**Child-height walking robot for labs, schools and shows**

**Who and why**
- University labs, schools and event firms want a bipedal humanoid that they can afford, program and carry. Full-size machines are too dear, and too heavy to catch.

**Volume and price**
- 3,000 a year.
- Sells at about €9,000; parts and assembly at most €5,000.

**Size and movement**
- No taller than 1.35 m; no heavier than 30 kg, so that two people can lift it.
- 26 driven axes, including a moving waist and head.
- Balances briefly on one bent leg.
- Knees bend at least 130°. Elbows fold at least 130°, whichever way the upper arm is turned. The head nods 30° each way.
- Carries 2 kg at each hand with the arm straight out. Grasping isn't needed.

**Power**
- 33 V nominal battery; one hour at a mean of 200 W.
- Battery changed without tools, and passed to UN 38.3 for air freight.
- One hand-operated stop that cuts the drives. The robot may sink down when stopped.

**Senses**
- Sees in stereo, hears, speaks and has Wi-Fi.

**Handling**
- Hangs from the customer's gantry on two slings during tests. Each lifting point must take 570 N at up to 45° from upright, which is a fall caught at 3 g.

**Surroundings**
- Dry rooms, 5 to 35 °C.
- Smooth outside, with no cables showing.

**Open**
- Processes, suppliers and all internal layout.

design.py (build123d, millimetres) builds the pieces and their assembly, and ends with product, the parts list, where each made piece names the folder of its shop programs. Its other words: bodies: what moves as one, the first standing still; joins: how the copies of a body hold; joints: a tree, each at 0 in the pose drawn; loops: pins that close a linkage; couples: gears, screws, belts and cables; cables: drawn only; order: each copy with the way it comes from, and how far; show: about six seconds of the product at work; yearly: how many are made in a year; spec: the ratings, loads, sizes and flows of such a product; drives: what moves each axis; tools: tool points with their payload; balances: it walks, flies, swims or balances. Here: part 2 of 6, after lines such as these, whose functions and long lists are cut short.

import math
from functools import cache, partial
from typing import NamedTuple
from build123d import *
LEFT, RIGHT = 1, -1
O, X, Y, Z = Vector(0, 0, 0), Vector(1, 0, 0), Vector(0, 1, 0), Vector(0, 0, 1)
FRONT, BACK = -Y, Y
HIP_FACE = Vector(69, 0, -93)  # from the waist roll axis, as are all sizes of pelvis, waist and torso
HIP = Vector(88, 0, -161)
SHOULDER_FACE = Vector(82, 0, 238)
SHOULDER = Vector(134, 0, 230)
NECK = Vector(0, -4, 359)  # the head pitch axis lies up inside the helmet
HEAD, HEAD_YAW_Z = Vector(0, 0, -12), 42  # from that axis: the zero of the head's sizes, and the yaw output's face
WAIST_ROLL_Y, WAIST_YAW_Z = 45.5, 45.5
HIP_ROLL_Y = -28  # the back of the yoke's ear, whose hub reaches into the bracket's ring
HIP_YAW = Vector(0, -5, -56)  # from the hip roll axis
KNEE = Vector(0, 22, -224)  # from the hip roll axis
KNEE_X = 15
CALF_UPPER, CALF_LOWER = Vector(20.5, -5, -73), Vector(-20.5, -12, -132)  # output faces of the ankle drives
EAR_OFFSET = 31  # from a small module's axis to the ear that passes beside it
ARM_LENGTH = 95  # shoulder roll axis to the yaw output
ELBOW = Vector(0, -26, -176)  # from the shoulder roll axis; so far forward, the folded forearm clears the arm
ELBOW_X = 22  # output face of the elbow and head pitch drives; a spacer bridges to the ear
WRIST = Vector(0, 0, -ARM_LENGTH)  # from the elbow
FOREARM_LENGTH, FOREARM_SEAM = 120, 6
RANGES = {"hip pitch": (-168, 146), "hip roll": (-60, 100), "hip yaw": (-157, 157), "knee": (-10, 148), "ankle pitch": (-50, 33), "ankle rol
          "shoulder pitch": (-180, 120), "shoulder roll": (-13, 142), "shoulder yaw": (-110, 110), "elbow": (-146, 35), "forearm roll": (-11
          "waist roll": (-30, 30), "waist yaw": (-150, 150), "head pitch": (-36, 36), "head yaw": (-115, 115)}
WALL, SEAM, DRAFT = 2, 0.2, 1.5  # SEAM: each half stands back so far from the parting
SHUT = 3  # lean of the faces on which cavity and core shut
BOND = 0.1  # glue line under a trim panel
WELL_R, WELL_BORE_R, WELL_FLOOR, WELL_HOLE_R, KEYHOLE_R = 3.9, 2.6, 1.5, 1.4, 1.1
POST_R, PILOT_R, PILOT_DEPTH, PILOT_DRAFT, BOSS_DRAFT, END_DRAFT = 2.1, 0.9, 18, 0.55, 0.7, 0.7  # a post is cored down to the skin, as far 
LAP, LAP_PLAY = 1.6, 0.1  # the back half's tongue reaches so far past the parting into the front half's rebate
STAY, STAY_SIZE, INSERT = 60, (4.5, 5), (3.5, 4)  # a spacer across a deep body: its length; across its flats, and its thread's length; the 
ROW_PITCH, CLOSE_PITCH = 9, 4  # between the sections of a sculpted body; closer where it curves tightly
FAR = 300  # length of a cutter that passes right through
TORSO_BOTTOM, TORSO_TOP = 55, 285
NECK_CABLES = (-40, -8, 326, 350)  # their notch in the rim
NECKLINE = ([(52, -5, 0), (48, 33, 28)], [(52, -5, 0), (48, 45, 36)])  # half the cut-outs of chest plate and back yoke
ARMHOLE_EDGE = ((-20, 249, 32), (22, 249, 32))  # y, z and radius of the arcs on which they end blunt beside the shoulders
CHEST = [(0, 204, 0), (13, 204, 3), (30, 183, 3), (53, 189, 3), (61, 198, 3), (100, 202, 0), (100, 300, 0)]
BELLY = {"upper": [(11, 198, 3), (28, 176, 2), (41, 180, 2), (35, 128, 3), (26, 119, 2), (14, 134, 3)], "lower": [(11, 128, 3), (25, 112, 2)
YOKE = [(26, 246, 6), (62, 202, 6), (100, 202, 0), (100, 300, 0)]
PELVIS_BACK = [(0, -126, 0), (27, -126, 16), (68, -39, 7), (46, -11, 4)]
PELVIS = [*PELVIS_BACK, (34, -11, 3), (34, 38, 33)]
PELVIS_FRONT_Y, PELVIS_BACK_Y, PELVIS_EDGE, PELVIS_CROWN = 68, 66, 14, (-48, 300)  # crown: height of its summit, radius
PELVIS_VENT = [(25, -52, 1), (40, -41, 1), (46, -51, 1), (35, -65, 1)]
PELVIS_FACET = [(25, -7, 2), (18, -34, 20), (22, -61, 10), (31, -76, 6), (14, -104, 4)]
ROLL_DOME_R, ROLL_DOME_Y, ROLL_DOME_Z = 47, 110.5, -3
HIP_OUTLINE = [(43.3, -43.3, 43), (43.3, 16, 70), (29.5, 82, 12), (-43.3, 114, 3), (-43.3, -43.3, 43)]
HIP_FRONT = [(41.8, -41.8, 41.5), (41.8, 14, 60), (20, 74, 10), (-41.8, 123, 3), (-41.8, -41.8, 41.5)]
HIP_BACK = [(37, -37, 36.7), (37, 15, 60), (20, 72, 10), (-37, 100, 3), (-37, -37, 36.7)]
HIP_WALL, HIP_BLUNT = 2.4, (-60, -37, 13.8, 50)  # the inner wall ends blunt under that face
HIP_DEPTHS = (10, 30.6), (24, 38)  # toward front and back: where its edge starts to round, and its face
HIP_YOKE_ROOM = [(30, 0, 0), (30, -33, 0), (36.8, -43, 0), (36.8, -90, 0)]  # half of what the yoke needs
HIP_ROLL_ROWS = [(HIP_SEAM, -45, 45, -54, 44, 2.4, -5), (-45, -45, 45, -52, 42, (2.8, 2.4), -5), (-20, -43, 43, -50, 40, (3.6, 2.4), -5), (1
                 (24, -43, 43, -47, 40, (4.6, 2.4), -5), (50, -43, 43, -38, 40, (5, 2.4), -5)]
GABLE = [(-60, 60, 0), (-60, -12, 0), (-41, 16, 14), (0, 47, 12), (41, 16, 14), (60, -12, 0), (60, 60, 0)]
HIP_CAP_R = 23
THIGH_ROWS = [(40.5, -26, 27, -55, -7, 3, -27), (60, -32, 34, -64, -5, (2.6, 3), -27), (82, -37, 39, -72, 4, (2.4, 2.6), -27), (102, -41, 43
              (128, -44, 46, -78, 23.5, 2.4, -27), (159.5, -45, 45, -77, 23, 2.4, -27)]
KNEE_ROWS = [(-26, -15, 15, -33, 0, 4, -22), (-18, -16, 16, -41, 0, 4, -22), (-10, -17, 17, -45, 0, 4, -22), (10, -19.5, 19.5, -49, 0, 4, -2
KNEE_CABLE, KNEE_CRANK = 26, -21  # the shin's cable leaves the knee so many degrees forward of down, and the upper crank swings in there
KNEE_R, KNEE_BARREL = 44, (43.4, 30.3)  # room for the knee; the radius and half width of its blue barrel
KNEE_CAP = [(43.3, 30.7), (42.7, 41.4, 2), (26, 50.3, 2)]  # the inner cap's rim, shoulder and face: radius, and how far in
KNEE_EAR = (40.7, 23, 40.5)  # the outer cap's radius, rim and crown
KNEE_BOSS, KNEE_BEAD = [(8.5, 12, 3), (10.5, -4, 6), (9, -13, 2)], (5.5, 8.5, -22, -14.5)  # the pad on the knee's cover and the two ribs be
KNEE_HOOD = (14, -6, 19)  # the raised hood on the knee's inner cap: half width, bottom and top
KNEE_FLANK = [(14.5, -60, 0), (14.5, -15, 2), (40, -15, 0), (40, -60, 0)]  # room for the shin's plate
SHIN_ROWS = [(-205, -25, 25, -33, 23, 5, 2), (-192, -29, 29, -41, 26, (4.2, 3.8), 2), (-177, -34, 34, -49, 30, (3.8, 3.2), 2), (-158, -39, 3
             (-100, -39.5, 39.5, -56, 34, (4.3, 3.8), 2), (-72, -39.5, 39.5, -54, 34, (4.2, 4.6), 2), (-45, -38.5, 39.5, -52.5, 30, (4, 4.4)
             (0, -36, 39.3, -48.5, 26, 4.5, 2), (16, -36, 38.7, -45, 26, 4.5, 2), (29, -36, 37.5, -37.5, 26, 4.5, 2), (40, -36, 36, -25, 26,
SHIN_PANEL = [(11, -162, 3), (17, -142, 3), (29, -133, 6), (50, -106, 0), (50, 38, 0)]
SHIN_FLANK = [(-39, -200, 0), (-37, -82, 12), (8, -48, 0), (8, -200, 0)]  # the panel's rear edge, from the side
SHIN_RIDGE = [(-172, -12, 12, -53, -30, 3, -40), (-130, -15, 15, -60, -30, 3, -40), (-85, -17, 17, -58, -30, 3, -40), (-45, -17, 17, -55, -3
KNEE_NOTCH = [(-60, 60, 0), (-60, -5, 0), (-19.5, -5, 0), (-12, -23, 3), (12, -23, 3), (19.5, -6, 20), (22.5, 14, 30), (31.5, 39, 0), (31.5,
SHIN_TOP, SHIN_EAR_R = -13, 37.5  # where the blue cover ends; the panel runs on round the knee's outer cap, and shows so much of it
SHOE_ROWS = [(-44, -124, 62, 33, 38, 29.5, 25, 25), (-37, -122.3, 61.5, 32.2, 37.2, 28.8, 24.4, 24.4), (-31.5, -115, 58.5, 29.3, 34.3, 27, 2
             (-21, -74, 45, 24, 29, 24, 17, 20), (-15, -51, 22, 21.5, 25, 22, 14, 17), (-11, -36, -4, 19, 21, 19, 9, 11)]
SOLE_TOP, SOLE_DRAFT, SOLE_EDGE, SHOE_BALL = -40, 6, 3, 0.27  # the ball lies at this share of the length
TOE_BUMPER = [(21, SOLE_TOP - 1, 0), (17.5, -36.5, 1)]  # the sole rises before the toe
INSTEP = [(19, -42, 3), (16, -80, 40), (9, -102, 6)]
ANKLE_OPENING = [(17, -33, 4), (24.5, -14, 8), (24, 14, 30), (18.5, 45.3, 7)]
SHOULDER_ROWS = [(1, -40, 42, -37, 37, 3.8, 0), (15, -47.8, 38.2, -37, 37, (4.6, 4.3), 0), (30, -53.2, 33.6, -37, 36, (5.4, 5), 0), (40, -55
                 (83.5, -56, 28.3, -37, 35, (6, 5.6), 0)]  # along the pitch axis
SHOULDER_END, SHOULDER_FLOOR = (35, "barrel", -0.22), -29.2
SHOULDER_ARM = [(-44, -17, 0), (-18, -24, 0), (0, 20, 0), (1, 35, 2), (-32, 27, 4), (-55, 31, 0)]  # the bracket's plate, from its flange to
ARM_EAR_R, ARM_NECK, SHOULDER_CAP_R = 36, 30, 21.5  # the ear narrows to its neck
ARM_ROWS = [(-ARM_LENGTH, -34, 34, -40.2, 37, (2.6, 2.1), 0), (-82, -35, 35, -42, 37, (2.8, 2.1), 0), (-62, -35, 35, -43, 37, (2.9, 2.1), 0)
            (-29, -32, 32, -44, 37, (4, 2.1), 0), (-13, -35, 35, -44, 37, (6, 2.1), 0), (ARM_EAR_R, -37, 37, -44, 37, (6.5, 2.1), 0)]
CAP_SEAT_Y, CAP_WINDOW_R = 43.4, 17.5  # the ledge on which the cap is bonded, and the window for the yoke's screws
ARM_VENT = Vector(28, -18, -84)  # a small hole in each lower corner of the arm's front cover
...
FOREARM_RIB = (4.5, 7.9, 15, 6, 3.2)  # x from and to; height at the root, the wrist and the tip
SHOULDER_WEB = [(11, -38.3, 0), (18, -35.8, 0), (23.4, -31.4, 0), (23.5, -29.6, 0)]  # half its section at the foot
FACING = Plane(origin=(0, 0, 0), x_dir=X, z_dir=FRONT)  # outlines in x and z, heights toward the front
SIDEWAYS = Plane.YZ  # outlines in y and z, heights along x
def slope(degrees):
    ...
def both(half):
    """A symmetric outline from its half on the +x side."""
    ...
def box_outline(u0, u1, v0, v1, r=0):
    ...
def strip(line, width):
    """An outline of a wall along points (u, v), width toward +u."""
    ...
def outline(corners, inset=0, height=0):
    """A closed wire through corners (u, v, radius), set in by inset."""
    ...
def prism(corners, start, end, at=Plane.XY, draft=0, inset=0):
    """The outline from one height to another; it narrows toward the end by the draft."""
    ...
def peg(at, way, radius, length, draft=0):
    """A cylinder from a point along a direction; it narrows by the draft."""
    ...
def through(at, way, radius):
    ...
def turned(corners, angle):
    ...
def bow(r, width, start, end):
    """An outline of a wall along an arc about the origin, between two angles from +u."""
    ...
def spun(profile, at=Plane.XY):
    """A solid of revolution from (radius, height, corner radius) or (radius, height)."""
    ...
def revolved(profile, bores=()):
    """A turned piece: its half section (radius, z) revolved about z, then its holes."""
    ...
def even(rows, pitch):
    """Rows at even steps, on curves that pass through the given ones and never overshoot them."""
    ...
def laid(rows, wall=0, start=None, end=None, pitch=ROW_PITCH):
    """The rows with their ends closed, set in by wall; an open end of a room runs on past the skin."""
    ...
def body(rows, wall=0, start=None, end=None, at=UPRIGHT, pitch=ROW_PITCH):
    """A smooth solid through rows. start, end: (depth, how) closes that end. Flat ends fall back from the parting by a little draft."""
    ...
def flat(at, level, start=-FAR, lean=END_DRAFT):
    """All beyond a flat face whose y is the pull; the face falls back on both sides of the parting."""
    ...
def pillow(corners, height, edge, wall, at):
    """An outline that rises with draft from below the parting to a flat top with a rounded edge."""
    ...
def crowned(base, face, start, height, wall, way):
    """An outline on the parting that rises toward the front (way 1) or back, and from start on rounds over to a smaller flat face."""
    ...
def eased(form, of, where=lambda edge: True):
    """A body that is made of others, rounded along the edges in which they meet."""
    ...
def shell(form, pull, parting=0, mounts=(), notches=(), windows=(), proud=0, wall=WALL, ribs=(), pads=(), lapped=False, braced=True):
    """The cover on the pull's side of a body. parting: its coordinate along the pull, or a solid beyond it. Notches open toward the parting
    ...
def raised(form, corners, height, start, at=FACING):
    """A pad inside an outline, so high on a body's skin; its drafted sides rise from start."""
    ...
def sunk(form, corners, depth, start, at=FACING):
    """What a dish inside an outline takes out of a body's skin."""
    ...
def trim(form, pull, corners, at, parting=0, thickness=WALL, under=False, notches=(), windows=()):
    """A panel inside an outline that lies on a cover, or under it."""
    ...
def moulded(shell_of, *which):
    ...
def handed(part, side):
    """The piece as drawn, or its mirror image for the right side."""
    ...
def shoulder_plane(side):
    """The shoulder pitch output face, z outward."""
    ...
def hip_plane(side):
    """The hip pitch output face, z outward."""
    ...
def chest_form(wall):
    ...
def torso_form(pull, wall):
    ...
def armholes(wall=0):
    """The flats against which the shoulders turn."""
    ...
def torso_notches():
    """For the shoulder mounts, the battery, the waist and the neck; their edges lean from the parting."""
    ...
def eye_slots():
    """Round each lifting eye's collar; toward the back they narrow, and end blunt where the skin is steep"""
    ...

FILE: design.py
def torso_shell(pull):
    windows, ribs = [], []
    if pull == BACK:
        windows += [prism(box_outline(s * 6, s * 46, z, z + 3, 1.4), -FAR, -60, FACING) for s in (1, -1) for z in VENT_Z]
        windows += [prism(box_outline(s * 20, s * 38, z, z + 3, 1.4), -FAR, -55, FACING) for s in (1, -1) for z in OUTLET_Z]
        windows += [prism(box_outline(-14, 14, z, z + 2.5, 1.2), -FAR, -55, FACING) for z in SPEAKER_SLOTS]
        windows += [*eye_slots(), prism(box_outline(*NECK_CABLES, 3), -5, -60, FACING, -SHUT)]  # and the neck's cables
        windows += [peg(STOP_AT, BACK, STOP_COLLAR[0] / 2 + 0.6, 20, -BOSS_DRAFT), peg(STOP_AT - BACK * 5, BACK, STOP_THREAD[0] / 2 + 0.1, 20, -BOSS_DRAFT)]
        ribs.append(peg((0, STOP_LAND, STOP_AT.Z), BACK, STOP_COLLAR[0] / 2 + 2.6, 20, -BOSS_DRAFT))  # a flat for the stop button's nut
    return shell(partial(torso_form, pull), pull, 0, TORSO_MOUNTS, torso_notches(), windows, ribs=ribs, lapped=True)


def make_torso_shell(pull):
    return moulded(torso_shell, pull)


def chest_shell(pull):
    collar = prism(both([(u, v * pull.Y, r) for u, v, r in NECKLINE[pull == BACK]]), TORSO_TOP - 12, FAR + 40)
    wells = [peg(at, BACK, WELL_BORE_R + 0.4, 70, -BOSS_DRAFT) for at, _, _ in TORSO_MOUNTS if at[2] > YOKE[0][1]]
    y, z, r = ARMHOLE_EDGE[pull == BACK]
    return trim(chest_form, pull, both(CHEST if pull == FRONT else YOKE), FACING, notches=[collar, through((0, y, z), X, r)], windows=armholes() + (eye_slots() + wells if pull == BACK else []))


def make_chest_plate(pull):
    return moulded(chest_shell, pull)


def belly_shell(which):
    return trim(chest_form, FRONT, both(BELLY[which]), FACING, 30)


def make_belly_plate(which):
    return moulded(belly_shell, which)


BACKWARD = Plane(origin=(0, 0, 0), x_dir=-X, z_dir=BACK)


@cache
def pelvis_front_form(wall):
    z, r = PELVIS_CROWN
    crown = Solid.make_sphere(r - wall, Plane(origin=(0, r - PELVIS_FRONT_Y, z), x_dir=BACK, z_dir=X))
    shield = pillow(both(PELVIS), PELVIS_FRONT_Y + 1, PELVIS_EDGE + 6, wall, FACING)
    return eased(shield & crown, (shield, crown)) if wall == WALL else shield & crown


@cache
def pelvis_back_form(wall):
    r = ROLL_DOME_R - wall
    dome = spun([(0, 30 - wall), (r + 1.5, 30 - wall), (r - 1.5, ROLL_DOME_Y - wall, 12 - wall), (0, ROLL_DOME_Y - wall)], Plane(origin=Z * ROLL_DOME_Z, z_dir=BACK))
    seat = pillow(both(PELVIS_BACK), PELVIS_BACK_Y, PELVIS_EDGE, wall, BACKWARD)
    return seat.fuse(dome) if wall else eased(seat.fuse(dome), (seat, dome), lambda edge: edge.center().Y > PELVIS_BACK_Y - PELVIS_EDGE)


def pelvis_shell(pull):
    at = FACING if pull == FRONT else BACKWARD
    reach, low = (43, -16) if pull == FRONT else (54, -19)
    waist = prism(box_outline(-reach, reach, low, 60), 46.6, -20, at, -SHUT).fuse(prism(box_outline(-60, 60, -10.5, 60), 46.6, -20, at, -SHUT))
    rise = 46.5 * slope(SHUT)
    room = [(-41, -46.5, 30), (40.5, -46.5, 30), (40.5 + rise, 0, 0), (40.5, 46.5, 30), (-41, 46.5, 30), (-41 - rise, 0, 0)]
    hips = [prism(room, -32, 10, hip_plane(side)) for side in (LEFT, RIGHT)]
    if pull == BACK:
        return shell(pelvis_back_form, pull, 0, PELVIS_MOUNTS, [waist, *hips])
    vents = [prism([(s * u, v, r) for u, v, r in PELVIS_VENT], 40, FAR, FACING) for s in (1, -1)]
    return shell(pelvis_front_form, pull, 0, PELVIS_MOUNTS, [waist, *hips], vents, pads=[raised(pelvis_front_form, both(PELVIS_FACET), 0.8, 55)])


def make_pelvis_cover(pull):
    return moulded(pelvis_shell, pull)


# ---------------------------------------------------------------- leg covers
@cache
def hip_form(wall):
    front, back = (crowned(HIP_OUTLINE, face, *depths, wall, way) for face, depths, way in zip((HIP_FRONT, HIP_BACK), HIP_DEPTHS, (1, -1)))
    return front.fuse(back)


def swept(r, ear, y, angles, wall=0):
    """What an ear takes up as it swings in front of y."""
    start = -y - wall
    return peg(FRONT * start, FRONT, r + wall, 30, -SHUT).fuse(*(prism(turned(ear, a), start, start + 30, FACING, -SHUT, -wall) for a in angles))


def ring_room(drive, y):
    return peg(Y * (y - 0.3), BACK, drive.d / 2 + 1.5, 1 - y, -1)


def hip_shell(pull):
    face, (low, high) = hip_plane(LEFT), RANGES["hip roll"]
    windows = [flat(Plane(origin=HIP_FACE - HIP, x_dir=face.x_dir, z_dir=-face.z_dir), -0.6)]
    notches = [prism(box_outline(*HIP_BLUNT), 5 * pull.Y, -pull.Y * (HIP_DEPTHS[pull == BACK][1] - HIP_WALL - 0.4 - 12 * (pull == BACK)), FACING, SHUT)]
    if pull == FRONT:
        windows.append(swept(HIP_YOKE_ROOM[0][0] + 0.2, both(HIP_YOKE_ROOM), HIP_ROLL_Y + GAP, (low, 20, high)))
        notches.append(ring_room(LARGE, HIP_ROLL_Y + GAP))
    return shell(hip_form, pull, 0, HIP_MOUNTS + cap_mounts("hip roll"), notches, windows, wall=HIP_WALL, lapped=True, braced=False)


def make_hip_cover(pull, side):
    return handed(moulded(hip_shell, pull), side)


@cache
def hip_roll_form(wall):
    sleeve, gable = body(HIP_ROLL_ROWS, wall), prism(GABLE, -60, 60, FACING, -DRAFT, 1.2 - wall)
    return eased(sleeve - gable, (sleeve, gable), lambda edge: edge.bounding_box().size.Y < 60) if wall == WALL else sleeve - gable


def hip_roll_shell(pull):
    barrel = [(-60, -30, 0), (-34, -30, 0), (-20, -44.5, 25), (60, -44.5, 0), (60, 60, 0), (-60, 60, 0)]
    if pull == FRONT:
        return shell(hip_roll_form, pull, -HIP_YAW.Y, HIP_ROLL_MOUNTS, [prism(barrel, -20, HIP_DEPTHS[0][1] + GAP, FACING)], [peg((0, -35, 0), FRONT, HIP_CAP_R + 0.3, 30)])
    return shell(hip_roll_form, pull, HIP_YAW.Y, HIP_ROLL_MOUNTS, windows=[prism(barrel, 20, -60, FACING, -END_DRAFT, 0.2)])


def make_hip_roll_cover(pull, side):
    return handed(moulded(hip_roll_shell, pull), side)


def cap_form(radius, base, top, edge, at, dome=1.5, wells=3):
    """A round cap, drafted from its rim, with a rounded edge and a shallow crown; its screw wells reach so far below the rim."""
    def form(wall):
        r = radius - wall
        return spun([(0, base - wells - wall), (r + wells * slope(2), base - wells - wall), (r - (top - base) * slope(2), top - dome - wall, max(edge - wall, 0.8)), (r / 3, top - wall, r), (0, top - wall)], at)
    return form


def hip_cap_shell():
    return shell(cap_form(HIP_CAP_R, 43, 48, 1, FACING, 1, 11), FRONT, 43, HIP_CAP_MOUNTS, wall=1.6)


def make_hip_cap(side):
    return handed(moulded(hip_cap_shell), side)


@cache
def thigh_form(wall):
    return body(THIGH_ROWS, wall)


def thigh_shell(pull):
    knee = through((0, 0, 0), X, KNEE_R + 1)
    mid = THIGH_ROWS[0][6] * pull.Y
    if pull == BACK:
        return shell(thigh_form, pull, mid, THIGH_MOUNTS["back"], windows=[knee], lapped=True)
    _, y, z = THIGH_MOUNTS["back"][1].at
    rest = prism(box_outline(-8, 8, z - 0.5, z + 0.5), y + 2 * mid + LAP_PLAY, 90, FACING, -1)  # its top bears on the mount's leg
    return shell(thigh_form, pull, mid, THIGH_MOUNTS["front"], [knee], ribs=[rest], lapped=True)


def make_thigh_cover(pull, side):
    return handed(moulded(thigh_shell, pull), side)


@cache
def knee_form(wall):
    r, half = KNEE_BARREL[0], KNEE_BARREL[1] + 2
    ends = [flat(plane(O, X * s, Z), KNEE_BARREL[1] + 0.2) for s in (1, -1)] * (wall <= 0)
    front, barrel = body(KNEE_ROWS, wall), peg(X * -half, X, r - wall, 2 * half).cut(*ends)
    return front.fuse(barrel) if wall else eased(front.fuse(barrel), (front, barrel))


def knee_shell():
    sides = [prism([(s * u, v, r) for u, v, r in KNEE_FLANK], 20, 70, FACING, -END_DRAFT) for s in (1, -1)]
    near, far, low, high = KNEE_BEAD
    pads = [raised(knee_form, corners, 1.2, 34) for corners in (both(KNEE_BOSS), *(box_outline(s * near, s * far, low, high, 1.4) for s in (1, -1)))]
    return shell(knee_form, FRONT, -KNEE_ROWS[0][6], KNEE_MOUNTS, [through(O, X, KNEE_BARREL[0] - WALL - 0.2)], sides, pads=pads)


def make_knee_cover():
    return moulded(knee_shell)


INWARD = Plane(origin=(0, 0, 0), x_dir=Y, z_dir=-X)


def cap_mounts(joint):
    """A cover's two screws, in the back of that joint's module."""
    drive, at = held(joint)
    return [Mount(at.from_local_coords(p), at.z_dir) for p in spare_holes(drive)]


def knee_cap_shell():
    (r, rim), (shoulder, depth, edge), (face, top, corner) = KNEE_CAP
    def form(wall):
        return spun([(0, rim - 3 - wall), (r - wall, rim - 3 - wall), (shoulder - wall, depth - wall * 0.6, edge), (face - wall / 4, top - wall, corner), (0, top - wall)], INWARD)
    half, low, high = KNEE_HOOD
    return shell(form, -X, rim - SEAM, cap_mounts("knee"), wall=1.6, pads=[prism(box_outline(-half, half, -high, -low, 4), top - 1, top + 1.2, INWARD, 20)])


def make_knee_cap(side):
    return handed(moulded(knee_cap_shell), side)


def knee_ear_shell():
    r, rim, crown = KNEE_EAR
    rib = prism(strip(KNEE_RIBS[0][1:3], KNEE_RIB[0]), 0, SHIN_X + KNEE_RIB[1] + GAP, SIDEWAYS, 1, -1)
    gaps = [prism(turned(box_outline(-half, half, -50, -30), -angle), 0, 30.5, SIDEWAYS, 3) for half, angle in ((4, KNEE_CABLE), (9, KNEE_CRANK))]
    return shell(cap_form(r, rim, crown, 9, SIDEWAYS, 4.5, 4), X, rim, KNEE_EAR_MOUNTS, [*gaps, rib])


def make_knee_ear(side):
    return handed(moulded(knee_ear_shell), side)


@cache
def shin_form(wall):
    return body(SHIN_ROWS, wall)


def shin_cover_form(wall):
    """The cuff's edge leans from the parting, so that cavity and core shut under it."""
    z, *_, mid = SHIN_ROWS[0]
    return shin_form(wall).cut(flat(Plane(origin=(0, mid, z), x_dir=X, z_dir=-Z), wall / 5 - 0.05, lean=SHUT))


def knee_room(reach=FAR):
    """What the shin's covers leave free for the knee, from its inner side as far out as reach."""
    r = KNEE_R + 0.6
    near, far = (r / math.cos(math.radians(SHUT)) + y * slope(SHUT) for y in (-r, 100))
    return prism([(-r, -near, r), (100, -far, 0), (100, far, 0), (-r, near, r)], -FAR, reach, SIDEWAYS)


def shin_shell(pull):
    mid, above = SHIN_ROWS[0][6] * pull.Y, prism(box_outline(-60, 60, SHIN_TOP, 60), -90, 90, FACING)
    if pull == FRONT:
        return shell(shin_cover_form, pull, mid, SHIN_MOUNTS, [knee_room()], [above, prism(KNEE_NOTCH, 20, FAR, FACING, inset=-0.5)])
    rods = [prism(box_outline(s * 15.5, s * 60, -230, top, 4), -FAR, 5, FACING) for s, top in ((1, -20), (-1, -98))]
    return shell(shin_cover_form, pull, mid, SHIN_MOUNTS, windows=[knee_room(), *rods])


def make_shin_cover(pull, side):
    return handed(moulded(shin_shell, pull), side)


def shin_panel_form(wall):
    return shin_form(wall).fuse(body(SHIN_RIDGE, wall))


def shin_panel_shell():
    keyholes = [peg(at, FRONT, KEYHOLE_R, 40, -BOSS_DRAFT) for at, way, _ in SHIN_MOUNTS if way == BACK]  # the cover's screws stay captive behind them
    r = SHIN_EAR_R
    ear = prism([(-r, -r, r), (60, -r - 3, 0), (60, 60, 0), (-18, 60, 0), (-18, 34, 0), (-r, 22, 25)], 25, 60, SIDEWAYS)
    notches = [knee_room(KNEE_BARREL[1] + 0.7), ear, *(prism(SHIN_FLANK, s * 28, s * 60, SIDEWAYS) for s in (1, -1))]
    return trim(shin_panel_form, FRONT, both(SHIN_PANEL), FACING, -SHIN_ROWS[0][6], thickness=1.6, notches=notches, windows=[prism(KNEE_NOTCH, -10, FAR, FACING), *keyholes])


def make_shin_panel(side):
    return handed(moulded(shin_panel_shell), side)


def shoe_plan(row):
    _, toe, heel, at_toe, at_ball, at_heel, toe_r, heel_r = row
    return both([(at_toe, toe, toe_r), (at_ball, toe + (heel - toe) * SHOE_BALL, 80), (at_heel, heel, heel_r)])


@cache
def shoe_form(wall):
    return Solid.make_loft([outline(shoe_plan(row), 0.9 * wall, row[0] - 0.8 * wall) for row in even(SHOE_ROWS, CLOSE_PITCH)])


def toe_bumper(play=0):
    return prism(both(TOE_BUMPER), 130, 119 - play, FACING, inset=-play)

def shoe_shell():
    return shell(shoe_form, Z, SOLE_TOP, SHOE_MOUNTS, [toe_bumper(SEAM)], [prism(both(ANKLE_OPENING), -30, 30, draft=-SHUT)], pads=[raised(shoe_form, both(INSTEP), 1, -36, Plane.XY)])


def make_shoe():
    return moulded(shoe_shell)


# ---------------------------------------------------------------- arm covers
@cache
def shoulder_form(wall):
    face = shoulder_plane(LEFT)
    return body(SHOULDER_ROWS, wall, end=SHOULDER_END, at=Plane(origin=face.origin - SHOULDER, x_dir=face.z_dir, z_dir=FRONT), pitch=CLOSE_PITCH)


@cache
def shoulder_front_form(wall):
    """Its face is set back where the arm's ear swings."""
    low, high = RANGES["shoulder roll"]
    return shoulder_form(wall).cut(swept(ARM_EAR_R + 0.8, box_outline(-ARM_NECK - 2, ARM_NECK + 2, -90, 0), SHOULDER_FLOOR, (low, 65, high), wall))


def shoulder_shell(pull):
    if pull == BACK:
        return shell(shoulder_form, pull, 0, SHOULDER_MOUNTS)
    face = EAR_OFFSET - GAP
    return shell(shoulder_front_form, pull, 0, SHOULDER_MOUNTS, [ring_room(SMALL, -face), prism(SHOULDER_ARM, face + 0.3, 20, FACING, -SHUT, -0.4)])


def make_shoulder_cover(pull, side):
    return handed(moulded(shoulder_shell, pull), side)


@cache
def arm_form(wall):
    return body(ARM_ROWS, wall, end=(ARM_EAR_R, "barrel"))


def arm_shell(pull):
    barrel = [(-60, -56, 0), (-24, -38, 0), (0, -42, 60), (24, -38, 0), (60, -56, 0), (60, 60, 0), (-60, 60, 0)]
    if pull == FRONT:
        web = prism(both([*SHOULDER_WEB[:-1], (25, -28.5, 0), (25, 5, 0)]), -ARM_LENGTH - 2, -78, inset=-0.4)  # the wall gives way to the yoke's foot
        vents = [peg((s * ARM_VENT.X, ARM_VENT.Y, ARM_VENT.Z), FRONT, WELL_HOLE_R, 25, -BOSS_DRAFT) for s in (1, -1)]
        seat = [peg(FRONT * CAP_SEAT_Y, FRONT, SHOULDER_CAP_R + 0.6, 10, -SHUT), peg(FRONT * 37, FRONT, CAP_WINDOW_R, 20, -SHUT)]
        return shell(arm_form, pull, 0, ARM_MOUNTS, [prism(barrel, -20, EAR_OFFSET, FACING, END_DRAFT, -0.4), web], [*seat, *vents])
    return shell(arm_form, pull, 0, ARM_MOUNTS, windows=[prism(barrel, 20, -60, FACING, -END_DRAFT, 0.1)])


def make_arm_cover(pull):
    return moulded(arm_shell, pull)


def shoulder_cap_shell():
    base = CAP_SEAT_Y + BOND
    return shell(cap_form(SHOULDER_CAP_R, base, base + 2.6, 0.8, FACING, 0.6), FRONT, base - SEAM, wall=1.6)


def make_shoulder_cap():
    return moulded(shoulder_cap_shell)


@cache
def upper_arm_form(wall):
    return body(UPPER_ARM_ROWS, wall, start=(ELBOW_R, "roller"), pitch=CLOSE_PITCH)


def upper_arm_shell(pull):
    line = [Vector(-FAR, r[7] + SEAM * pull.Y, r[0]) for r in laid(UPPER_ARM_ROWS, 0, (ELBOW_R, "roller"))]
    corners = [line[-1], line[-1] + Z * 50, line[-1] + Z * 50 - pull * 150, line[0] - Z * 50 - pull * 150, line[0] - Z * 50, line[0]]
    far = Solid.extrude(Face(Wire([Edge.make_spline(line), *Wire.make_polygon(corners, close=False).edges()])), X * 2 * FAR)
    collar = [(-22, 16, 0), (24, 6, 0), (32.2, 11.4, 0), (24, 34, 32), (-4, 34.4, 12), (-14.4, 30.4, 0)]  # room for the frame's collar, behind the elbow's cover
    ring = [(-31, -31, 30.9), (20, -32, 0), (20, 32, 0), (-31, 31, 30.9)]
    notches = [prism(ring, -FAR, FAR, SIDEWAYS)] if pull == FRONT else [through(O, X, 30.6), prism(collar, 10, 40, SIDEWAYS)]
    return shell(upper_arm_form, pull, far, UPPER_ARM_MOUNTS, notches, braced=False)


def make_upper_arm_cover(pull, side):
    return handed(moulded(upper_arm_shell, pull), side)


def elbow_cap_shell():
    return shell(cap_form(ELBOW_R - 1.5, 34, 39.5, 3, INWARD, 1.5), -X, 34, cap_mounts("elbow"), wall=1.6)


def make_elbow_cap(side):
    return handed(moulded(elbow_cap_shell), side)


@cache
def elbow_form(wall):
    return body(ELBOW_ROWS, wall, end=(ELBOW_ROWS[-1][0], "barrel"), at=Plane(origin=(0, 0, 0), x_dir=Z, z_dir=X))


def elbow_shell(pull):
    barrel = [(-60, -46, 0), (-22, -46, 2), (-14, -35.5, 3), (18, -35.5, 12), (30, -25, 0), (60, -25, 0), (60, 60, 0), (-60, 60, 0)]
    mid = ELBOW_ROWS[0][6] * pull.X
    if pull == X:
        half, low, high = ELBOW_DISH
        dish = sunk(elbow_form, box_outline(-half, half, low, high, half), 0.5, 34, SIDEWAYS)
        return shell(elbow_form, pull, mid, ELBOW_MOUNTS, [prism(barrel, -20, UPPER_ARM_ROWS[0][2] + 1.5, SIDEWAYS)], [dish])
    x, y, z = ELBOW_NOTCH
    notch = prism(box_outline(y - 20, y, z - 20, z, 1), x, x - 30, SIDEWAYS, -END_DRAFT)
    return shell(elbow_form, pull, mid, ELBOW_MOUNTS, windows=[prism(barrel, 1, -45, SIDEWAYS, -END_DRAFT), notch])


def make_elbow_cover(pull, side):
    return handed(moulded(elbow_shell, pull), side)


@cache
def forearm_form(wall):
    return body(FOREARM_ROWS, wall)


def forearm_shell(pull):
    _, half, root, wrist, _ = FOREARM_RIB
    saddles = []
    for z in FOREARM_SADDLES:
        seat = root + (wrist - root) * (z + 10) / (10 - FOREARM_LENGTH) + LAP_PLAY
        fork = [(u, v * pull.Y, r) for u, v, r in both([(half - 0.2, seat, 0), (half, seat - 4, 0), (half + 2, seat - 4, 0), (half + 10, 45, 0)])]
        saddles.append(prism(fork, z - 2, z + 2) & prism(box_outline(-30, 30, z - 0.65, z + 0.65), 0, -45 * pull.Y, FACING, -PILOT_DRAFT))
    return shell(forearm_form, pull, 0, FOREARM_MOUNTS, wall=FOREARM_WALL, ribs=saddles, lapped=True)


def make_forearm_cover(pull, side):
    return handed(moulded(forearm_shell, pull), side)


@cache
def fist_form(half, wall):
    """The back of the hand, the fingers that show on that half, and on the front the thumb."""
    at, curl = (FACING, CURL) if half == "front" else (BACKWARD, [(-u, v, r) for u, v, r in CURL])
    fingers = [pillow(curl, reach + within, FINGER_R + within, wall + within, at) for within, reach in FINGERS[half]]
    thumb = [body(THUMB_ROWS, wall, (8, "dome"), (6, "dome"))] * (half == "front")
    return body(FIST_ROWS, wall, start=(14, "dome")).fuse(*fingers, *thumb)


def fist_shell(pull):
    """Of a hard grade, 70 Shore D, which holds its screws and takes a fall."""
    if pull == BACK:
        return shell(partial(fist_form, "back"), pull, 0, FIST_MOUNTS, wall=FIST_WALL)
    pocket, lining = (prism(GRIP, 45, 9 - wall, FACING, 2, -1.2 - wall) for wall in (0, FIST_WALL))
    return shell(partial(fist_form, "front"), pull, 0, FIST_MOUNTS, windows=[pocket], wall=FIST_WALL, ribs=[lining])


def make_fist(pull, side):
    return handed(moulded(fist_shell, pull), side)


# ---------------------------------------------------------------- castings and their machining
class Cut(NamedTuple):
    """A round face that is milled at a point, looking along way, with a bore in its middle; metal stands no higher over it than stock."""
    at: Vector
    way: Vector
    d: float
    bore: float = 0
    depth: float = 0
    stock: float = 3


class Bore(NamedTuple):
    """A hole from a point along way: plain, countersunk, reamed, or tapped over its thread length."""
    at: Vector
    way: Vector
    d: float
    depth: float
    sink: float = 0
    ream: bool = False
    thread: float = 0
    lead: float = 1.2  # the tool cuts from so far before the point


class Casting(NamedTuple):
    """A die casting, the way that its die opens, and what is machined. cores, steps: steel of the ejector half, and of the cover half, that reaches past the parting; slides: (steel, the way it draws)."""
    blank: Solid
    pull: Vector
    parting: float
    cuts: list
    bores: list
    cores: tuple = ()
    slides: tuple = ()
    steps: tuple = ()


def clearance(at, way, screw, depth, sunk=True):
    return Bore(Vector(at), way, CLEARANCE[screw], depth, HEAD_D[screw] if sunk else 0)


def tapped(at, way, screw, thread):
    return Bore(Vector(at), way, screw, thread + 1.5, thread=thread)


def drilled(bore):
    """What drill, tap and countersink take out."""
    at, way, d, depth, sink, ream, thread, lead = bore
    core = (TAP_DRILL[d] if thread else d) / 2
    steps = [(sink / 2 + lead, -lead), (d / 2, (sink - d) / 2)] if sink else [(d / 2, -lead)]
    steps += [(d / 2, thread), (core, thread)] if thread else []
    steps += [(core, depth), *([(core - 0.1, depth)] if ream else [])]
    return spun([(0, -lead), *steps, (0, steps[-1][1] + 2 * POINT * steps[-1][0])], Plane(origin=at, z_dir=way))


def milled(cut):
    face = [peg(cut.at, cut.way, cut.d / 2, cut.stock)] if cut.d else []
    return face + ([peg(cut.at + cut.way, -cut.way, cut.bore / 2, cut.depth + 1)] if cut.bore else [])


@cache
def machined(casting_of, *which):
    casting = casting_of(*which)
    with BuildPart() as part:
        add(casting.blank)
        for cut in casting.cuts:
            add(milled(cut), mode=Mode.SUBTRACT)
        add([drilled(bore) for bore in casting.bores], mode=Mode.SUBTRACT)
    return part.part


def round_about(at, d, z, count=6, first=30):
    """Points on a screw circle of a plane."""
    return [at.from_local_coords((d / 2 * math.cos(a), d / 2 * math.sin(a), z)) for a in (math.radians(first + k * 360 / count) for k in range(count))]


def plate_t(drive):
    return drive.stand - GAP


def ring_seat(drive, at, lift=0):
    """The face, pilot bore and screws by which a frame holds a module."""
    cut = Cut(at.from_local_coords((0, 0, -drive.stand)), -at.z_dir, drive.d + 1, drive.nose, plate_t(drive) + lift + 0.5)
    return [cut], [clearance(p, -at.z_dir, drive.screw, drive.stand + lift + 0.5) for p in round_about(at, drive.circle, lift - GAP)]


def flange_seat(drive, at, face=None, sunk=True, t=None):
    """The face, pilot bore, dowel holes and screws by which a frame sits on an output. Holes close beside a plate are plain, and drilled from the face."""
    t = t or plate_t(drive)
    cut = Cut(at.origin, -at.z_dir, face or 2 * drive.hub_r + 2, drive.pilot, t + 1.5)
    dowels = [Bore(p, at.z_dir, drive.dowels[1] + PRESS, t + 1.5, ream=True) for p in dowel_places(drive, at)]
    return [cut], [*dowels, *(clearance(p, at.z_dir * (-1 if sunk else 1), drive.screw, t + 1, sunk) for p in round_about(at, drive.hub_circle, t if sunk else 0))]


def seats(*parts):
    """Gathers (cuts, bores) pairs."""
    return [c for cuts, _ in parts for c in cuts], [b for _, bores in parts for b in bores]


def cover_holes(mounts, thread=5):
    """The frame's holes for cover screws."""
    return [], [tapped(at, way, 2.5, thread) if grip is None else Bore(Vector(at), way, CLEARANCE[2], grip + 1) for at, way, grip in mounts if grip not in (0, STAY)]


def ring_blank(drive, at, lift=0):
    """A ring for a module, drafted from its outer face, and the core that makes its bore."""
    start = at.from_local_coords((0, 0, lift - GAP))
    t = plate_t(drive) + lift + STOCK
    return peg(start, -at.z_dir, drive.d / 2 + 1.2, t, CAST_DRAFT), peg(start, -at.z_dir, drive.nose / 2 - CORE_STOCK - 0.3, t, -3)


def standing_flange(drive, at, pull, depth, gusset=0, height=0):
    """A round flange that stands on a plate, depth from the plate's outer face to its axis; on one side it may run out in a gusset, which ends so high."""
    r, lean = drive.hub_r, slope(TALL_DRAFT) * (depth + drive.hub_r)
    plane = Plane(origin=at.origin, x_dir=pull.cross(at.z_dir), z_dir=at.z_dir)
    profile = prism([(-r - lean, -depth, 0), (r + lean + gusset, -depth, 0), *[(r + gusset, height - depth, 6), (r, r / 2, 0)] * bool(gusset), (r, r, r - 0.5), (-r, r, r - 0.5)], -5, 15, plane)
    across = Plane(origin=at.origin, x_dir=at.z_dir, z_dir=pull)
    return profile & prism(box_outline(-0.3 - lean, plate_t(drive) + lean, -60, 60), -depth, r + 1, across, TALL_DRAFT)


# ---------------------------------------------------------------- joint modules
def stations(drive):
    """z of the bearing's back, the reducer's back, the stator stack's front and the housing's back."""
    gear = -drive.stand - drive.bearing[3]
    wall = gear - drive.gear[1]
    return gear, wall, wall - 0.6 - (drive.motor[2] - drive.motor[1]) / 2, CAP_DEPTH - drive.length


def ratio_of(drive):
    return math.prod(1 + RING / sun for sun, _ in drive.stages)


def cap_circle(drive):
    return drive.motor[0] + 3.7


def housing_face(drive):
    return -drive.stand - BEARING_FLANGE


def housing_bore(drive):
    """(radius, z) from the face to the back. The reducer stops on the step behind the bearing's pilot."""
    gear, wall, stack, back = stations(drive)
    face, seat, ring = housing_face(drive), drive.bearing[2] / 2, drive.gear[0] / 2
    coils, stator = drive.motor[0] / 2 - drive.motor[5] + 0.5, (drive.motor[0] + BOND_PLAY) / 2
    return [(seat + 0.4, face), (seat, face - 0.4), (seat, gear), (ring, gear), (ring, wall), (coils, wall), (coils, stack), (stator, stack), (stator, back + 0.4), (stator + 0.4, back)]


def keeper_screws(drive, z):
    """Two small screws keep the bearing on the housing until the module is in its frame."""
    return round_about(Plane.XY, drive.circle + 1, z, 2, 43)


def housing_casting(drive):
    _, wall, _, back = stations(drive)
    r, bore, parting, face = drive.d / 2, housing_bore(drive), wall + 2, housing_face(drive) + STOCK
    inside = [(bore[k][0] - stock, bore[k][1] - STOCK) for k, stock in ((4, 0.6), (5, 0.65), (6, 0.45), (7, 0.75))]
    width, depth, length = STATOR_LUG
    with BuildPart() as blank:
        add(spun([(bore[1][0] - 0.6, face), *inside, (bore[8][0] - 0.45, back - STOCK), (r - 0.3, back - STOCK), (r, parting), (r - 0.3, face)]))
        flute = r * 0.4  # between the screw bosses
        add([peg((p.X, p.Y, parting), Z, flute, -parting, -1) for p in round_about(Plane.XY, drive.gear[0] + 6 + 2 * flute, 0, 6, 0)], mode=Mode.SUBTRACT)
        add(prism(box_outline(-bore[8][0] - depth, 2 - bore[8][0], -width / 2, width / 2), back + length, back - 1, draft=-CAST_DRAFT), mode=Mode.SUBTRACT)
    bores = [tapped(p, -Z, drive.screw, 9.5) for p in round_about(Plane.XY, drive.circle, housing_face(drive))]
    bores += [tapped(p, -Z, 2, 7) for p in keeper_screws(drive, housing_face(drive))] + [tapped(p, Z, 2, 6) for p in round_about(Plane.XY, cap_circle(drive), back, 4, 45)]
    return Casting(blank.part, Z, parting, [], bores, (peg((0, 0, parting - 1), Z, drive.gear[0] / 2 + 1, face + 1 - parting),))


def make_housing(drive):
    casting, face, back = housing_casting(drive), housing_face(drive), stations(drive)[3]
    r = drive.d / 2 + 1
    with BuildPart() as housing:
        add(casting.blank)
        add(spun([(0, 0), (r, 0), (r, face), *housing_bore(drive), (r, back), (r, back - 2), (0, back - 2)]), mode=Mode.SUBTRACT)
        add([drilled(b) for b in casting.bores], mode=Mode.SUBTRACT)
    return housing.part


def cap_screws(drive):
    return round_about(Plane.XY, cap_circle(drive), stations(drive)[3] - CAP_SEAT, 4, 45)


def spare_holes(drive):
    """Where an outer cap is screwed to a module's cap."""
    return round_about(Plane.XY, drive.motor[0] + 2, -drive.length, 2, 90)


def cap_casting(drive):
    back, top = stations(drive)[3], -drive.length
    r, room, spigot = drive.d / 2 - 0.3, drive.motor[0] / 2 - 1.4, drive.motor[0] / 2 - 0.1
    board = back - BOARD_GAP - BOARD_T
    with BuildPart() as blank:
        add(spun([(BOARD_BORE / 2 + 1, top), (r - 1.2, top), (r - 0.25, top + 1), (r, back), (spigot, back), (spigot - 0.05, back + 0.7), (room + 0.1, back + 0.7), (room - 0.3, top + CAP_WALL, 0.8), (BOARD_BORE / 2 + 0.9, top + CAP_WALL)]))
        add([peg((0, s * BOARD_SCREW_Y, top + 1), Z, 2.4, board - top - 1, 3) for s in (1, -1)])
        add(prism(bow(*HEAT_PAD[:4]), board - TRANSISTOR_H + PAD_SQUEEZE - HEAT_PAD[4], top + 1, draft=-3))  # takes the transistors' heat
        add([peg(p, -Z, 2.2, CAP_DEPTH, -3) for p in cap_screws(drive)], mode=Mode.SUBTRACT)
        add(prism(box_outline(-r - 5, 0.7 - r, -15, 15), back + 1, top, draft=-1), mode=Mode.SUBTRACT)  # a flat for the gate
        window = [(0, -3, 0), (10, -3, 1), (10, -SOCKET_WINDOW / 2, 1), (50, -SOCKET_WINDOW / 2, 0), (50, SOCKET_WINDOW / 2, 0), (10, SOCKET_WINDOW / 2, 1), (10, 3, 1), (0, 3, 0)]
        add(prism(window, top - 1, board, draft=3), mode=Mode.SUBTRACT)  # for the connectors and the cable to the hollow axis
    bores = [Bore(p, Z, CLEARANCE[2], CAP_SEAT + 1.5) for p in cap_screws(drive)]
    bores += [tapped((0, s * BOARD_SCREW_Y, board), -Z, 2, board - top + 1) for s in (1, -1)] + [tapped(p, Z, 2.5, CAP_DEPTH + 1.5) for p in spare_holes(drive)]
    return Casting(blank.part, -Z, -back, [], bores, (peg((0, 0, back + 1), -Z, room + 0.7, CAP_DEPTH + 0.3) - prism(window, top - 1, board, draft=3, inset=-0.05),))


def make_module_cap(drive):
    return machined(cap_casting, drive)


def make_heat_pad():
    with BuildPart() as pad:
        add(prism(bow(*HEAT_PAD[:4]), 0, HEAT_PAD[4]))
    return pad.part


def output_profile(drive):
    """(radius, z): the outside from the pilot to the back, then the bore from the back to the pilot. The journal ends short of the carrier."""
    end = stations(drive)[0] + CARRIER_SPIGOT + CLAMP_GAP
    pilot, flange, journal, tube = (drive.pilot - PILOT_PLAY) / 2, drive.flange / 2, (drive.bearing[0] + JOURNAL_FIT) / 2, drive.tube / 2
    outside = [(pilot - 0.4, PILOT_H), (pilot, PILOT_H - 0.4), (pilot, 0), (flange - 0.4, 0), (flange, -0.4), (flange, -drive.stand), (journal, -drive.stand), (journal, end + 0.4), (journal - 0.4, end)]
    return outside, [(tube, end), (tube, drive.recess), (pilot - 2.5, drive.recess), (pilot - 2.5, PILOT_H - 0.6), (pilot - 1.9, PILOT_H)]


def clamp_screws(drive, z=0):
    return round_about(Plane.XY, drive.bosses[0], z, 3, 60)


def dowel_places(drive, at=Plane.XY, z=0):
    return round_about(at, drive.hub_circle, z, drive.dowels[0], 0)


def output_bores(drive):
    depth = 1 - output_profile(drive)[0][-1][1]
    screws = [tapped(p, -Z, drive.screw, depth + 0.5) for p in round_about(Plane.XY, drive.hub_circle, 0)]
    bosses = [Bore(p, -Z, drive.bosses[1], depth, HEAD_D[drive.screw], ream=True, lead=1) for p in clamp_screws(drive)]
    return [*screws, *bosses, *(Bore(p, -Z, drive.dowels[1], depth, ream=True) for p in dowel_places(drive))]


def make_output(drive):
    outside, bore = output_profile(drive)
    return revolved(outside + bore, output_bores(drive))


def tube_span(drive):
    return stations(drive)[3] + ENCODER_GAP + HUB_LIP, drive.recess


def make_cable_tube(drive):
    """It stops on the bush in the output, and runs in the tail bearing just before its magnet. Ground for the bond in both."""
    start, end = tube_span(drive)
    return ring(drive.tube - BOND_PLAY, drive.tube - 2 * TUBE_WALL, start, end)


def hub_moulding(drive):
    """It carries the output's magnet on the tube's end, and its rounded mouth keeps the cable off the sawn edge."""
    throat, seat, r = drive.tube / 2 - TUBE_WALL, drive.tube / 2, (drive.tube - BOND_PLAY) / 2 + HUB_WALL
    socket = [(throat, HUB_LIP - 0.3), (throat, HUB_LIP), (seat, HUB_LIP), (seat, HUB_LENGTH - 0.4), (seat + 0.4, HUB_LENGTH)]
    outside = [(r + 0.7, HUB_LENGTH), (r + 0.8, OUTPUT_MAGNET[1]), (r, OUTPUT_MAGNET[1]), (r, 0), (r - 0.4, 0), (throat + 0.25, 0.45)]
    return Casting(revolved(socket + outside), Z, OUTPUT_MAGNET[1], [], []), revolved([(0, socket[0][1]), *socket, (0, HUB_LENGTH)])


def make_magnet_hub(drive):
    return hub_moulding(drive)[0].blank


def make_output_magnet(drive):
    return ring(OUTPUT_MAGNET[0], drive.tube + 2 * HUB_WALL, 0, OUTPUT_MAGNET[1])


def bush_moulding(drive):
    """A trumpet in the output's recess, over which the cable leaves the tube."""
    foot, throat, rim = drive.recess, drive.tube / 2 - TUBE_WALL, (drive.pilot - PILOT_PLAY - BUSH_PLAY) / 2 - 2.5
    bore = [(throat, foot), (throat + 0.3 * (rim - throat), (foot + PILOT_H) / 2), (rim - 1.1, PILOT_H)]
    outside = [(rim, PILOT_H), (rim, -0.5), (bore[1][0] + 1.3, bore[1][1] - 0.3), (throat + 1.2, foot)]
    return Casting(revolved(bore + outside), Z, -0.5, [], []), revolved([(0, foot), *bore, (0, PILOT_H)])


def make_cable_bush(drive):
    return bush_moulding(drive)[0].blank


def ring(outside, bore, z0, z1, edge=0):
    with BuildPart() as part:
        with BuildSketch(Plane.XY.offset(z0)):
            Circle(outside / 2)
            Circle(bore / 2, mode=Mode.SUBTRACT)
        extrude(amount=z1 - z0)
        if edge:
            chamfer(part.edges().filter_by(GeomType.CIRCLE), edge)
    return part.part


def hexagon(across, z0, z1):
    with BuildPart() as bar:
        with BuildSketch(Plane.XY.offset(z0)):
            RegularPolygon(across / 2, 6, major_radius=False)
        extrude(amount=z1 - z0)
    return bar.part


def rotor_bearing_z(drive):
    """Backs of the two rotor bearings, which stand in the hub of the reducer's case."""
    wall, width = stations(drive)[1], drive.rotor_bearing[2]
    return wall - width, wall - 2 * width - 0.5


def tail_bearing_z(drive):
    """Its back, just before the magnet's hub."""
    return stations(drive)[3] + ENCODER_GAP + HUB_LENGTH + TAIL_GAP


def rotor_shaft_profile(drive):
    """The rotor stops on the collar; the encoder's ring sits behind it on a spigot. The tail bearing stops on the floor of its seat in the hollow."""
    _, wall, stack, back = stations(drive)
    journal, seat, spigot = (drive.rotor_bearing[0] + JOURNAL_FIT) / 2, (drive.motor[4] - BOND_PLAY) / 2, (ROTOR_MAGNET[1] - BOND_PLAY) / 2
    shoulder, collar, end = rotor_bearing_z(drive)[1], stack - drive.motor[1] - 2, back + ENCODER_GAP
    step = [(seat + 1, end + ROTOR_MAGNET[2]), (spigot, end + ROTOR_MAGNET[2])] if seat > spigot else []
    outside = [(journal - 0.3, wall), (journal, wall - 0.3), (journal, shoulder), (journal + 0.8, shoulder), (journal + 0.8, shoulder - 1), (seat - 0.4, shoulder - 1), (seat, shoulder - 1.4), (seat, collar), (seat + 1, collar), *step, (spigot, end)]
    mouth, tail, sun = tail_bearing_z(drive), (drive.tail_bearing[1] + SLIP) / 2, drive.shank / 2 - 0.1
    floor = mouth + drive.tail_bearing[2]
    return outside, [(ROTOR_HOLLOW / 2, end), (ROTOR_HOLLOW / 2, mouth), (tail + 0.3, mouth), (tail, mouth + 0.3), (tail, floor), (sun, floor), (sun, wall)]


def make_rotor_shaft(drive):
    outside, bore = rotor_shaft_profile(drive)
    with BuildPart() as shaft:
        add(revolved(outside + bore))
        add(hexagon(drive.shank, bore[-2][1], bore[-1][1]), mode=Mode.SUBTRACT)  # drives the sun
    return shaft.part


def make_stator(drive):
    """Its three terminal pins plug into the driver board; a lug sets them to the housing."""
    outside, stack, length, gap_d, _, rim = drive.motor
    (_, _, front, back), tall, coils = stations(drive), (length - stack) / 2, outside / 2 - rim
    end, (width, depth, _) = front - stack - tall, STATOR_LUG
    with BuildPart() as stator:
        add(ring(outside, gap_d, front - stack, front))
        add([ring(2 * coils, gap_d + 2.6, z, z + tall) for z in (front, end)])  # end windings
        add(prism(box_outline(0.3 - depth - outside / 2, 1 - coils, 0.05 - width / 2, width / 2 - 0.05), end, end + 1.2))
        add([prism(turned(box_outline(PHASE_R - 1.2, coils - 1, -1.2, 1.2), angle), end, end + 0.8) for angle in PHASE_ANGLES])
        add([make_pin([(PHASE_PIN / 2 - 0.3, back - 4.3), (PHASE_PIN / 2, back - 3.7), (PHASE_PIN / 2, end)]).moved(Pos(p)) for p in phase_places()])
    return stator.part


def phase_places():
    return [clocked(X * PHASE_R, Z, angle) for angle in PHASE_ANGLES]


def make_phase_socket():
    """It stands through the driver board, whose underside is z = 0."""
    (d, length), r = PHASE_SOCKET, PHASE_PIN / 2
    return revolved([(r + 0.25, 0), (d / 2, 0), (d / 2, BOARD_T), (d / 2 + 0.3, BOARD_T), (d / 2 + 0.3, BOARD_T + 0.4), (d / 2, BOARD_T + 0.4), (d / 2, length), (r, length), (r, 0.5)])


def make_rotor(drive):
    front = stations(drive)[2]
    return ring(drive.motor[3] - 2 * AIR_GAP, drive.motor[4], front - drive.motor[1] - 2, front + 2)


def make_reducer_case(drive):
    """The ring gear of all stages, closed by a wall whose hub holds the rotor's bearings. Its outside is straight-knurled, and drawn smooth over the knurl"""
    gear, wall, _, _ = stations(drive)
    r, teeth, seat = (drive.gear[0] + SHRINK_FIT) / 2, drive.gear[2] * RING / 2, (drive.rotor_bearing[1] + SLIP) / 2
    end = rotor_bearing_z(drive)[1]
    return revolved([(teeth, gear), (r - 0.3, gear), (r, gear - 0.3), (r, wall), (seat + 2, wall), (seat + 2, end), (seat + 0.3, end), (seat, end + 0.3), (seat, wall), (seat - 0.8, wall), (seat - 0.8, wall + 1.2), (teeth, wall + 1.2)])


def carrier_threads(drive):
    top = -0.62 * drive.screw - 0.5
    return [Bore(p, -Z, drive.screw, top + CLAMP_SCREW + 1.5, thread=top + CLAMP_SCREW + 1.2) for p in clamp_screws(drive, top)]


def make_reducer_carrier(drive):
    """All carriers with their planets. The last has a rim behind the bearing's inner ring, and three tapped bosses that drive the output flange. Teeth are drawn at pitch size"""
    gear, wall, _, _ = stations(drive)
    m, bore, (circle, boss), z = drive.gear[2], drive.tube + 0.6, drive.bosses, wall + 1.4
    with BuildPart() as carrier:
        for k, (sun, width) in enumerate(drive.stages):
            planet = (RING - sun) / 2
            add([peg(p, Z, m * planet / 2 - 0.1, width) for p in round_about(Plane.XY, m * (sun + planet), z, PLANETS, 45)])
            add(ring(m * (sun + 1.6 * planet), bore, z + width, z + width + 1))
            if k:
                add(ring(m * sun - 0.2, bore, z - 0.4, z + width))
            z += width + 1.4
        add(ring(drive.bearing[0] + 4, bore, gear - 1.2, gear))
        add(ring(drive.bearing[0] - 0.1, circle - boss - 1, gear, gear + CARRIER_SPIGOT))
        for hole in carrier_threads(drive):
            r, top = (boss - SLIP) / 2, hole.at.Z
            add(make_pin([(r, gear), (r, top - 0.4), (r - 0.4, top)]).moved(Pos(hole.at.X, hole.at.Y, 0)))
            add(drilled(hole), mode=Mode.SUBTRACT)
    return carrier.part


def make_reducer_sun(drive):
    wall, (teeth, width) = stations(drive)[1], drive.stages[0]
    bore, flats, end = drive.tube + 0.6, drive.shank - BOND_PLAY, wall - 8
    with BuildPart() as sun:
        add(hexagon(flats, end, wall + 0.5))
        add(revolved([(bore / 2, end), (flats / 2 - 0.3, end), (flats, end + flats / 2), (flats, wall + 1), (bore / 2, wall + 1)]), mode=Mode.INTERSECT)  # lead-in
        add(ring(drive.gear[2] * teeth - 0.2, bore, wall + 0.5, wall + 1.2 + width))
    return sun.part


def make_output_bearing(drive, outer):
    """One ring of the crossed roller bearing. The outer has a flange with the module's screw holes, a pilot for the frame and one for the housing. Rollers and seals are drawn as a ridge"""
    (bore, pitch, pilot), gear, front, face = (d / 2 for d in drive.bearing[:3]), stations(drive)[0], -drive.stand, housing_face(drive)
    c, h, nose, pilot = front - 2.8, 1.6, (drive.nose - PILOT_PLAY) / 2, pilot - SLIP / 2
    if not outer:
        return revolved([(bore, gear), (pitch - 0.5, gear), (pitch - 0.5, c - h), (pitch + 0.08, c - h), (pitch + 0.08 + h, c), (pitch + 0.08, c + h), (pitch - 0.5, c + h), (pitch - 0.5, front), (bore, front)])
    race = [(pitch + 0.15, front + 1.5), (pitch + 0.15, c + h), (pitch + 0.15 + h, c), (pitch + 0.15, c - h), (pitch + 0.15, gear + 0.3)]
    outside = [(pilot - 0.3, gear + 0.3), (pilot, gear + 0.6), (pilot, face), (drive.d / 2 - 0.3, face), (drive.d / 2 - 0.3, front), (nose, front), (nose, front + 1.2), (nose - 0.3, front + 1.5)]
    holes = [clearance(p, -Z, screw, BEARING_FLANGE, False) for screw, points in ((drive.screw, round_about(Plane.XY, drive.circle, front)), (2, keeper_screws(drive, front))) for p in points]
    with BuildPart() as part:
        add(revolved(race + outside, holes))
        add([peg(p, -Z, 2.1, KEEPER_SEAT) for p in keeper_screws(drive, front)], mode=Mode.SUBTRACT)
    return part.part


def make_bearing_ring(size, outer):
    """One ring of a rolling bearing that stands on z = 0. Balls or rollers, cage and seals are drawn as one ridge on the inner ring"""
    bore, outside, width = size
    pitch, h, c = (bore + outside) / 4, (outside - bore) / 10, width / 2
    if outer:
        return revolved([(pitch + 0.15, 0), (outside / 2, 0), (outside / 2, width), (pitch + 0.15, width), (pitch + 0.15, c + h), (pitch + 0.15 + h, c), (pitch + 0.15, c - h)])
    return revolved([(bore / 2, 0), (pitch - 0.5, 0), (pitch - 0.5, c - h), (pitch + 0.08, c - h), (pitch + 0.08 + h, c), (pitch + 0.08, c + h), (pitch - 0.5, c + h), (pitch - 0.5, width), (bore / 2, width)])

def make_driver_board():
    with BuildPart() as board:
        with BuildSketch():
            Circle(BOARD_D / 2)
            Circle(BOARD_BORE / 2, mode=Mode.SUBTRACT)
            with Locations((0, BOARD_SCREW_Y), (0, -BOARD_SCREW_Y)):
                Circle(1.1, mode=Mode.SUBTRACT)
            with Locations(*phase_places()):
                Circle(PHASE_HOLE / 2, mode=Mode.SUBTRACT)
        extrude(amount=BOARD_T)
    return board.part


def make_connector():
    """A socket on z = 0 for one cable, which leaves along x. Each core ends in a keyed plug of its own, 3 across, that passes the tubes; the plugs are drawn as one with the socket"""
    length, width, height = PLUG
    with BuildPart() as connector:
        add(prism(box_outline(-length / 2, length / 2, -width / 2, width / 2, 1), 0, height))
        with Locations((0, width / 2, height / 2)):
            Box(1.2, 1.2, height, mode=Mode.SUBTRACT)  # keyway
        with Locations((0, -width / 2 - 0.3, height - 2)):
            Box(2, 1, 3)  # latch
    return connector.part


# ---------------------------------------------------------------- fasteners
def make_screw(kind, d, length):
    """ISO 10642 ("sunk"), ISO 7380 ("button"), ISO 4762 ("cap"), ISO 7045 ("pan") or a tapping screw; the shank points down from the bearing face."""
    r = d / 2
    tip = [(0, -length), (r * 0.25, -length), (r, 0.8 * d - length)] if kind == "tapping" else [(0, -length), (r * 0.77, -length), (r, 0.12 * d - length)]
    head = {"sunk": [(r, -0.62 * d), (1.12 * d, 0), (0, 0)],
            "button": [(r, 0), (0.94 * d, 0), (0.94 * d, 0.1 * d), (0.72 * d, 0.38 * d), (0.39 * d, 0.55 * d), (0, 0.55 * d)],
            "cap": [(r, 0), ({2: 1.9, 3: 2.75, 4: 3.5, 5: 4.25}.get(d), 0), ({2: 1.9, 3: 2.75, 4: 3.5, 5: 4.25}.get(d), d), (0, d)],
            "pan": [(r, 0), (d, 0), (d, 0.45 * d), (0.65 * d, 0.8 * d), (0, 0.8 * d)],
            "tapping": [(r, 0), (0.95 * d, 0), (0.95 * d, 0.48 * d), (0.63 * d, 0.83 * d), (0, 0.83 * d)]}[kind]
    with BuildPart() as screw:
        add(spun(tip + head))
        with BuildSketch(Plane.XY.offset(head[-1][1])):
            RegularPolygon(0.3 * d, 6, major_radius=False)
        extrude(amount=-0.4 * d, mode=Mode.SUBTRACT)
    return screw.part


def make_dowel(d, length):
    with BuildPart() as dowel:
        Cylinder(d / 2, length, align=(Align.CENTER, Align.CENTER, Align.MIN))
        chamfer(dowel.edges().filter_by(GeomType.CIRCLE), 0.1 * d)
    return dowel.part


# ---------------------------------------------------------------- where the modules sit: (module, plane in the link that holds it with x toward its connector, plane in the link that it turns with x toward its dowel)
def plane(origin, z, x):
    return Plane(origin=origin, x_dir=x, z_dir=z)


def clocked(v, axis, degrees):
    return v.rotate(Axis(O, axis), degrees)


HIP_AXIS, SHOULDER_AXIS = hip_plane(LEFT).z_dir, shoulder_plane(LEFT).z_dir
HIP_ROLL_FACE = Y * (HIP_ROLL_Y + RING_LIFT["hip roll"])
SEATS = {
    "waist roll": (LARGE, plane(Y * WAIST_ROLL_Y, FRONT, -Z), plane(Y * WAIST_ROLL_Y, FRONT, Z)),
    "waist yaw": (LARGE, plane(Z * WAIST_YAW_Z, Z, Y), plane(Z * WAIST_YAW_Z, Z, X)),
    "head pitch": (SMALL, plane(NECK + X * ELBOW_X, X, clocked(-Z, X, 60)), plane(X * ELBOW_X, X, -Z)),
    "head yaw": (SMALL, plane(Z * HEAD_YAW_Z - HEAD, -Z, X), plane(Z * HEAD_YAW_Z, -Z, -X)),
    "hip pitch": (LARGE, plane(HIP_FACE, HIP_AXIS, clocked(hip_plane(LEFT).x_dir, HIP_AXIS, -60)), plane(HIP_FACE - HIP, HIP_AXIS, Y)),
    "hip roll": (LARGE, plane(HIP_ROLL_FACE, FRONT, Z), plane(HIP_ROLL_FACE, FRONT, clocked(X, Y, 18))),
    "hip yaw": (LARGE, plane(HIP_YAW - KNEE, Z, -X), plane(HIP_YAW, Z, Y)),
    "knee": (LARGE, plane(X * KNEE_X, X, clocked(Z, X, 30)), plane(X * KNEE_X, X, Z)),
    "upper calf": (SMALL, plane(CALF_UPPER, X, clocked(Z, X, 30)), plane(X * CALF_UPPER.X, X, -Y)),
    "lower calf": (SMALL, plane(CALF_LOWER, -X, Z), plane(X * CALF_LOWER.X, -X, -Y)),
    "shoulder pitch": (LARGE, plane(SHOULDER_FACE, SHOULDER_AXIS, clocked(shoulder_plane(LEFT).x_dir, SHOULDER_AXIS, -120)), plane(SHOULDER_FACE - SHOULDER, SHOULDER_AXIS, shoulder_plane(LEFT).x_dir)),
    "shoulder roll": (LONG, plane(-Y * EAR_OFFSET, FRONT, -X), plane(-Y * EAR_OFFSET, FRONT, Z)),
    "shoulder yaw": (SMALL, plane(-Z * ARM_LENGTH, -Z, FRONT), plane(-Z * ARM_LENGTH - ELBOW, -Z, -X)),
    "elbow": (SMALL, plane(X * ELBOW_X, X, clocked(Z, X, -30)), plane(X * ELBOW_X, X, Z)),
    "forearm roll": (SMALL, plane(WRIST, -Z, X), plane(O, -Z, X)),
}
HERE = Plane.XY  # a module's own plane


def held(name):
    return SEATS[name][:2]


def driven(name):
    return SEATS[name][::2]


def cast(*solids, less=()):
    with BuildPart() as blank:
        add(list(solids))
        if less:
            add(list(less), mode=Mode.SUBTRACT)
    return blank.part


# ---------------------------------------------------------------- pelvis, waist and torso frames
def legs(start, outer, width):
    """Two legs that reach back along a large module."""
    return prism(box_outline(-width, width, -outer, outer, 2), start, -LARGE.length - STOCK, draft=TALL_DRAFT)


def module_room():
    return peg(-Z * (LARGE.stand + STOCK), -Z, LARGE.d / 2 + 0.6, 60, -TALL_DRAFT)


def leg_dowels(screws):
    """(x, z) of the two dowels in each leg; they take the torque between mount and plate."""
    return [(s * LEG_DOWEL, -z) for s, z in zip((1, -1), screws)]


def dowel_seats(places):
    """Holes in both flats, for dowels at (x, z)."""
    return [Bore(Vector(x, s * PLATE_Y, z), -Y * s, 4, 9, ream=True) for s in (1, -1) for x, z in places]


def leg_flats(screws, start):
    """Flats, tapped holes and dowel holes for the two plates."""
    cuts = [Cut(Vector(0, s * PLATE_Y, start - 26), Y * s, 58) for s in (1, -1)]
    return cuts, [tapped((0, s * PLATE_Y, -z), -Y * s, 4, 8) for s in (1, -1) for z in screws] + dowel_seats(leg_dowels(screws))


def hip_mount_casting():
    """The black cup round a hip pitch module."""
    r, rim = HIP_CUP_R, -HIP_CUP_DEPTH
    cup = spun([(0, -GAP), (r - 1, -GAP, 4), (r, rim), (0, rim)])
    blank = cast(cup, legs(rim, PLATE_Y + 0.8, LEG_WIDTH), less=[module_room(), ring_blank(LARGE, HERE)[1]])
    return Casting(blank, Z, rim, *seats(ring_seat(LARGE, HERE), leg_flats(HIP_LEG_SCREWS, rim + 2)), (peg(Z * (rim - 1), Z, 42, -rim - 0.5),))


def make_hip_mount():
    return machined(hip_mount_casting)
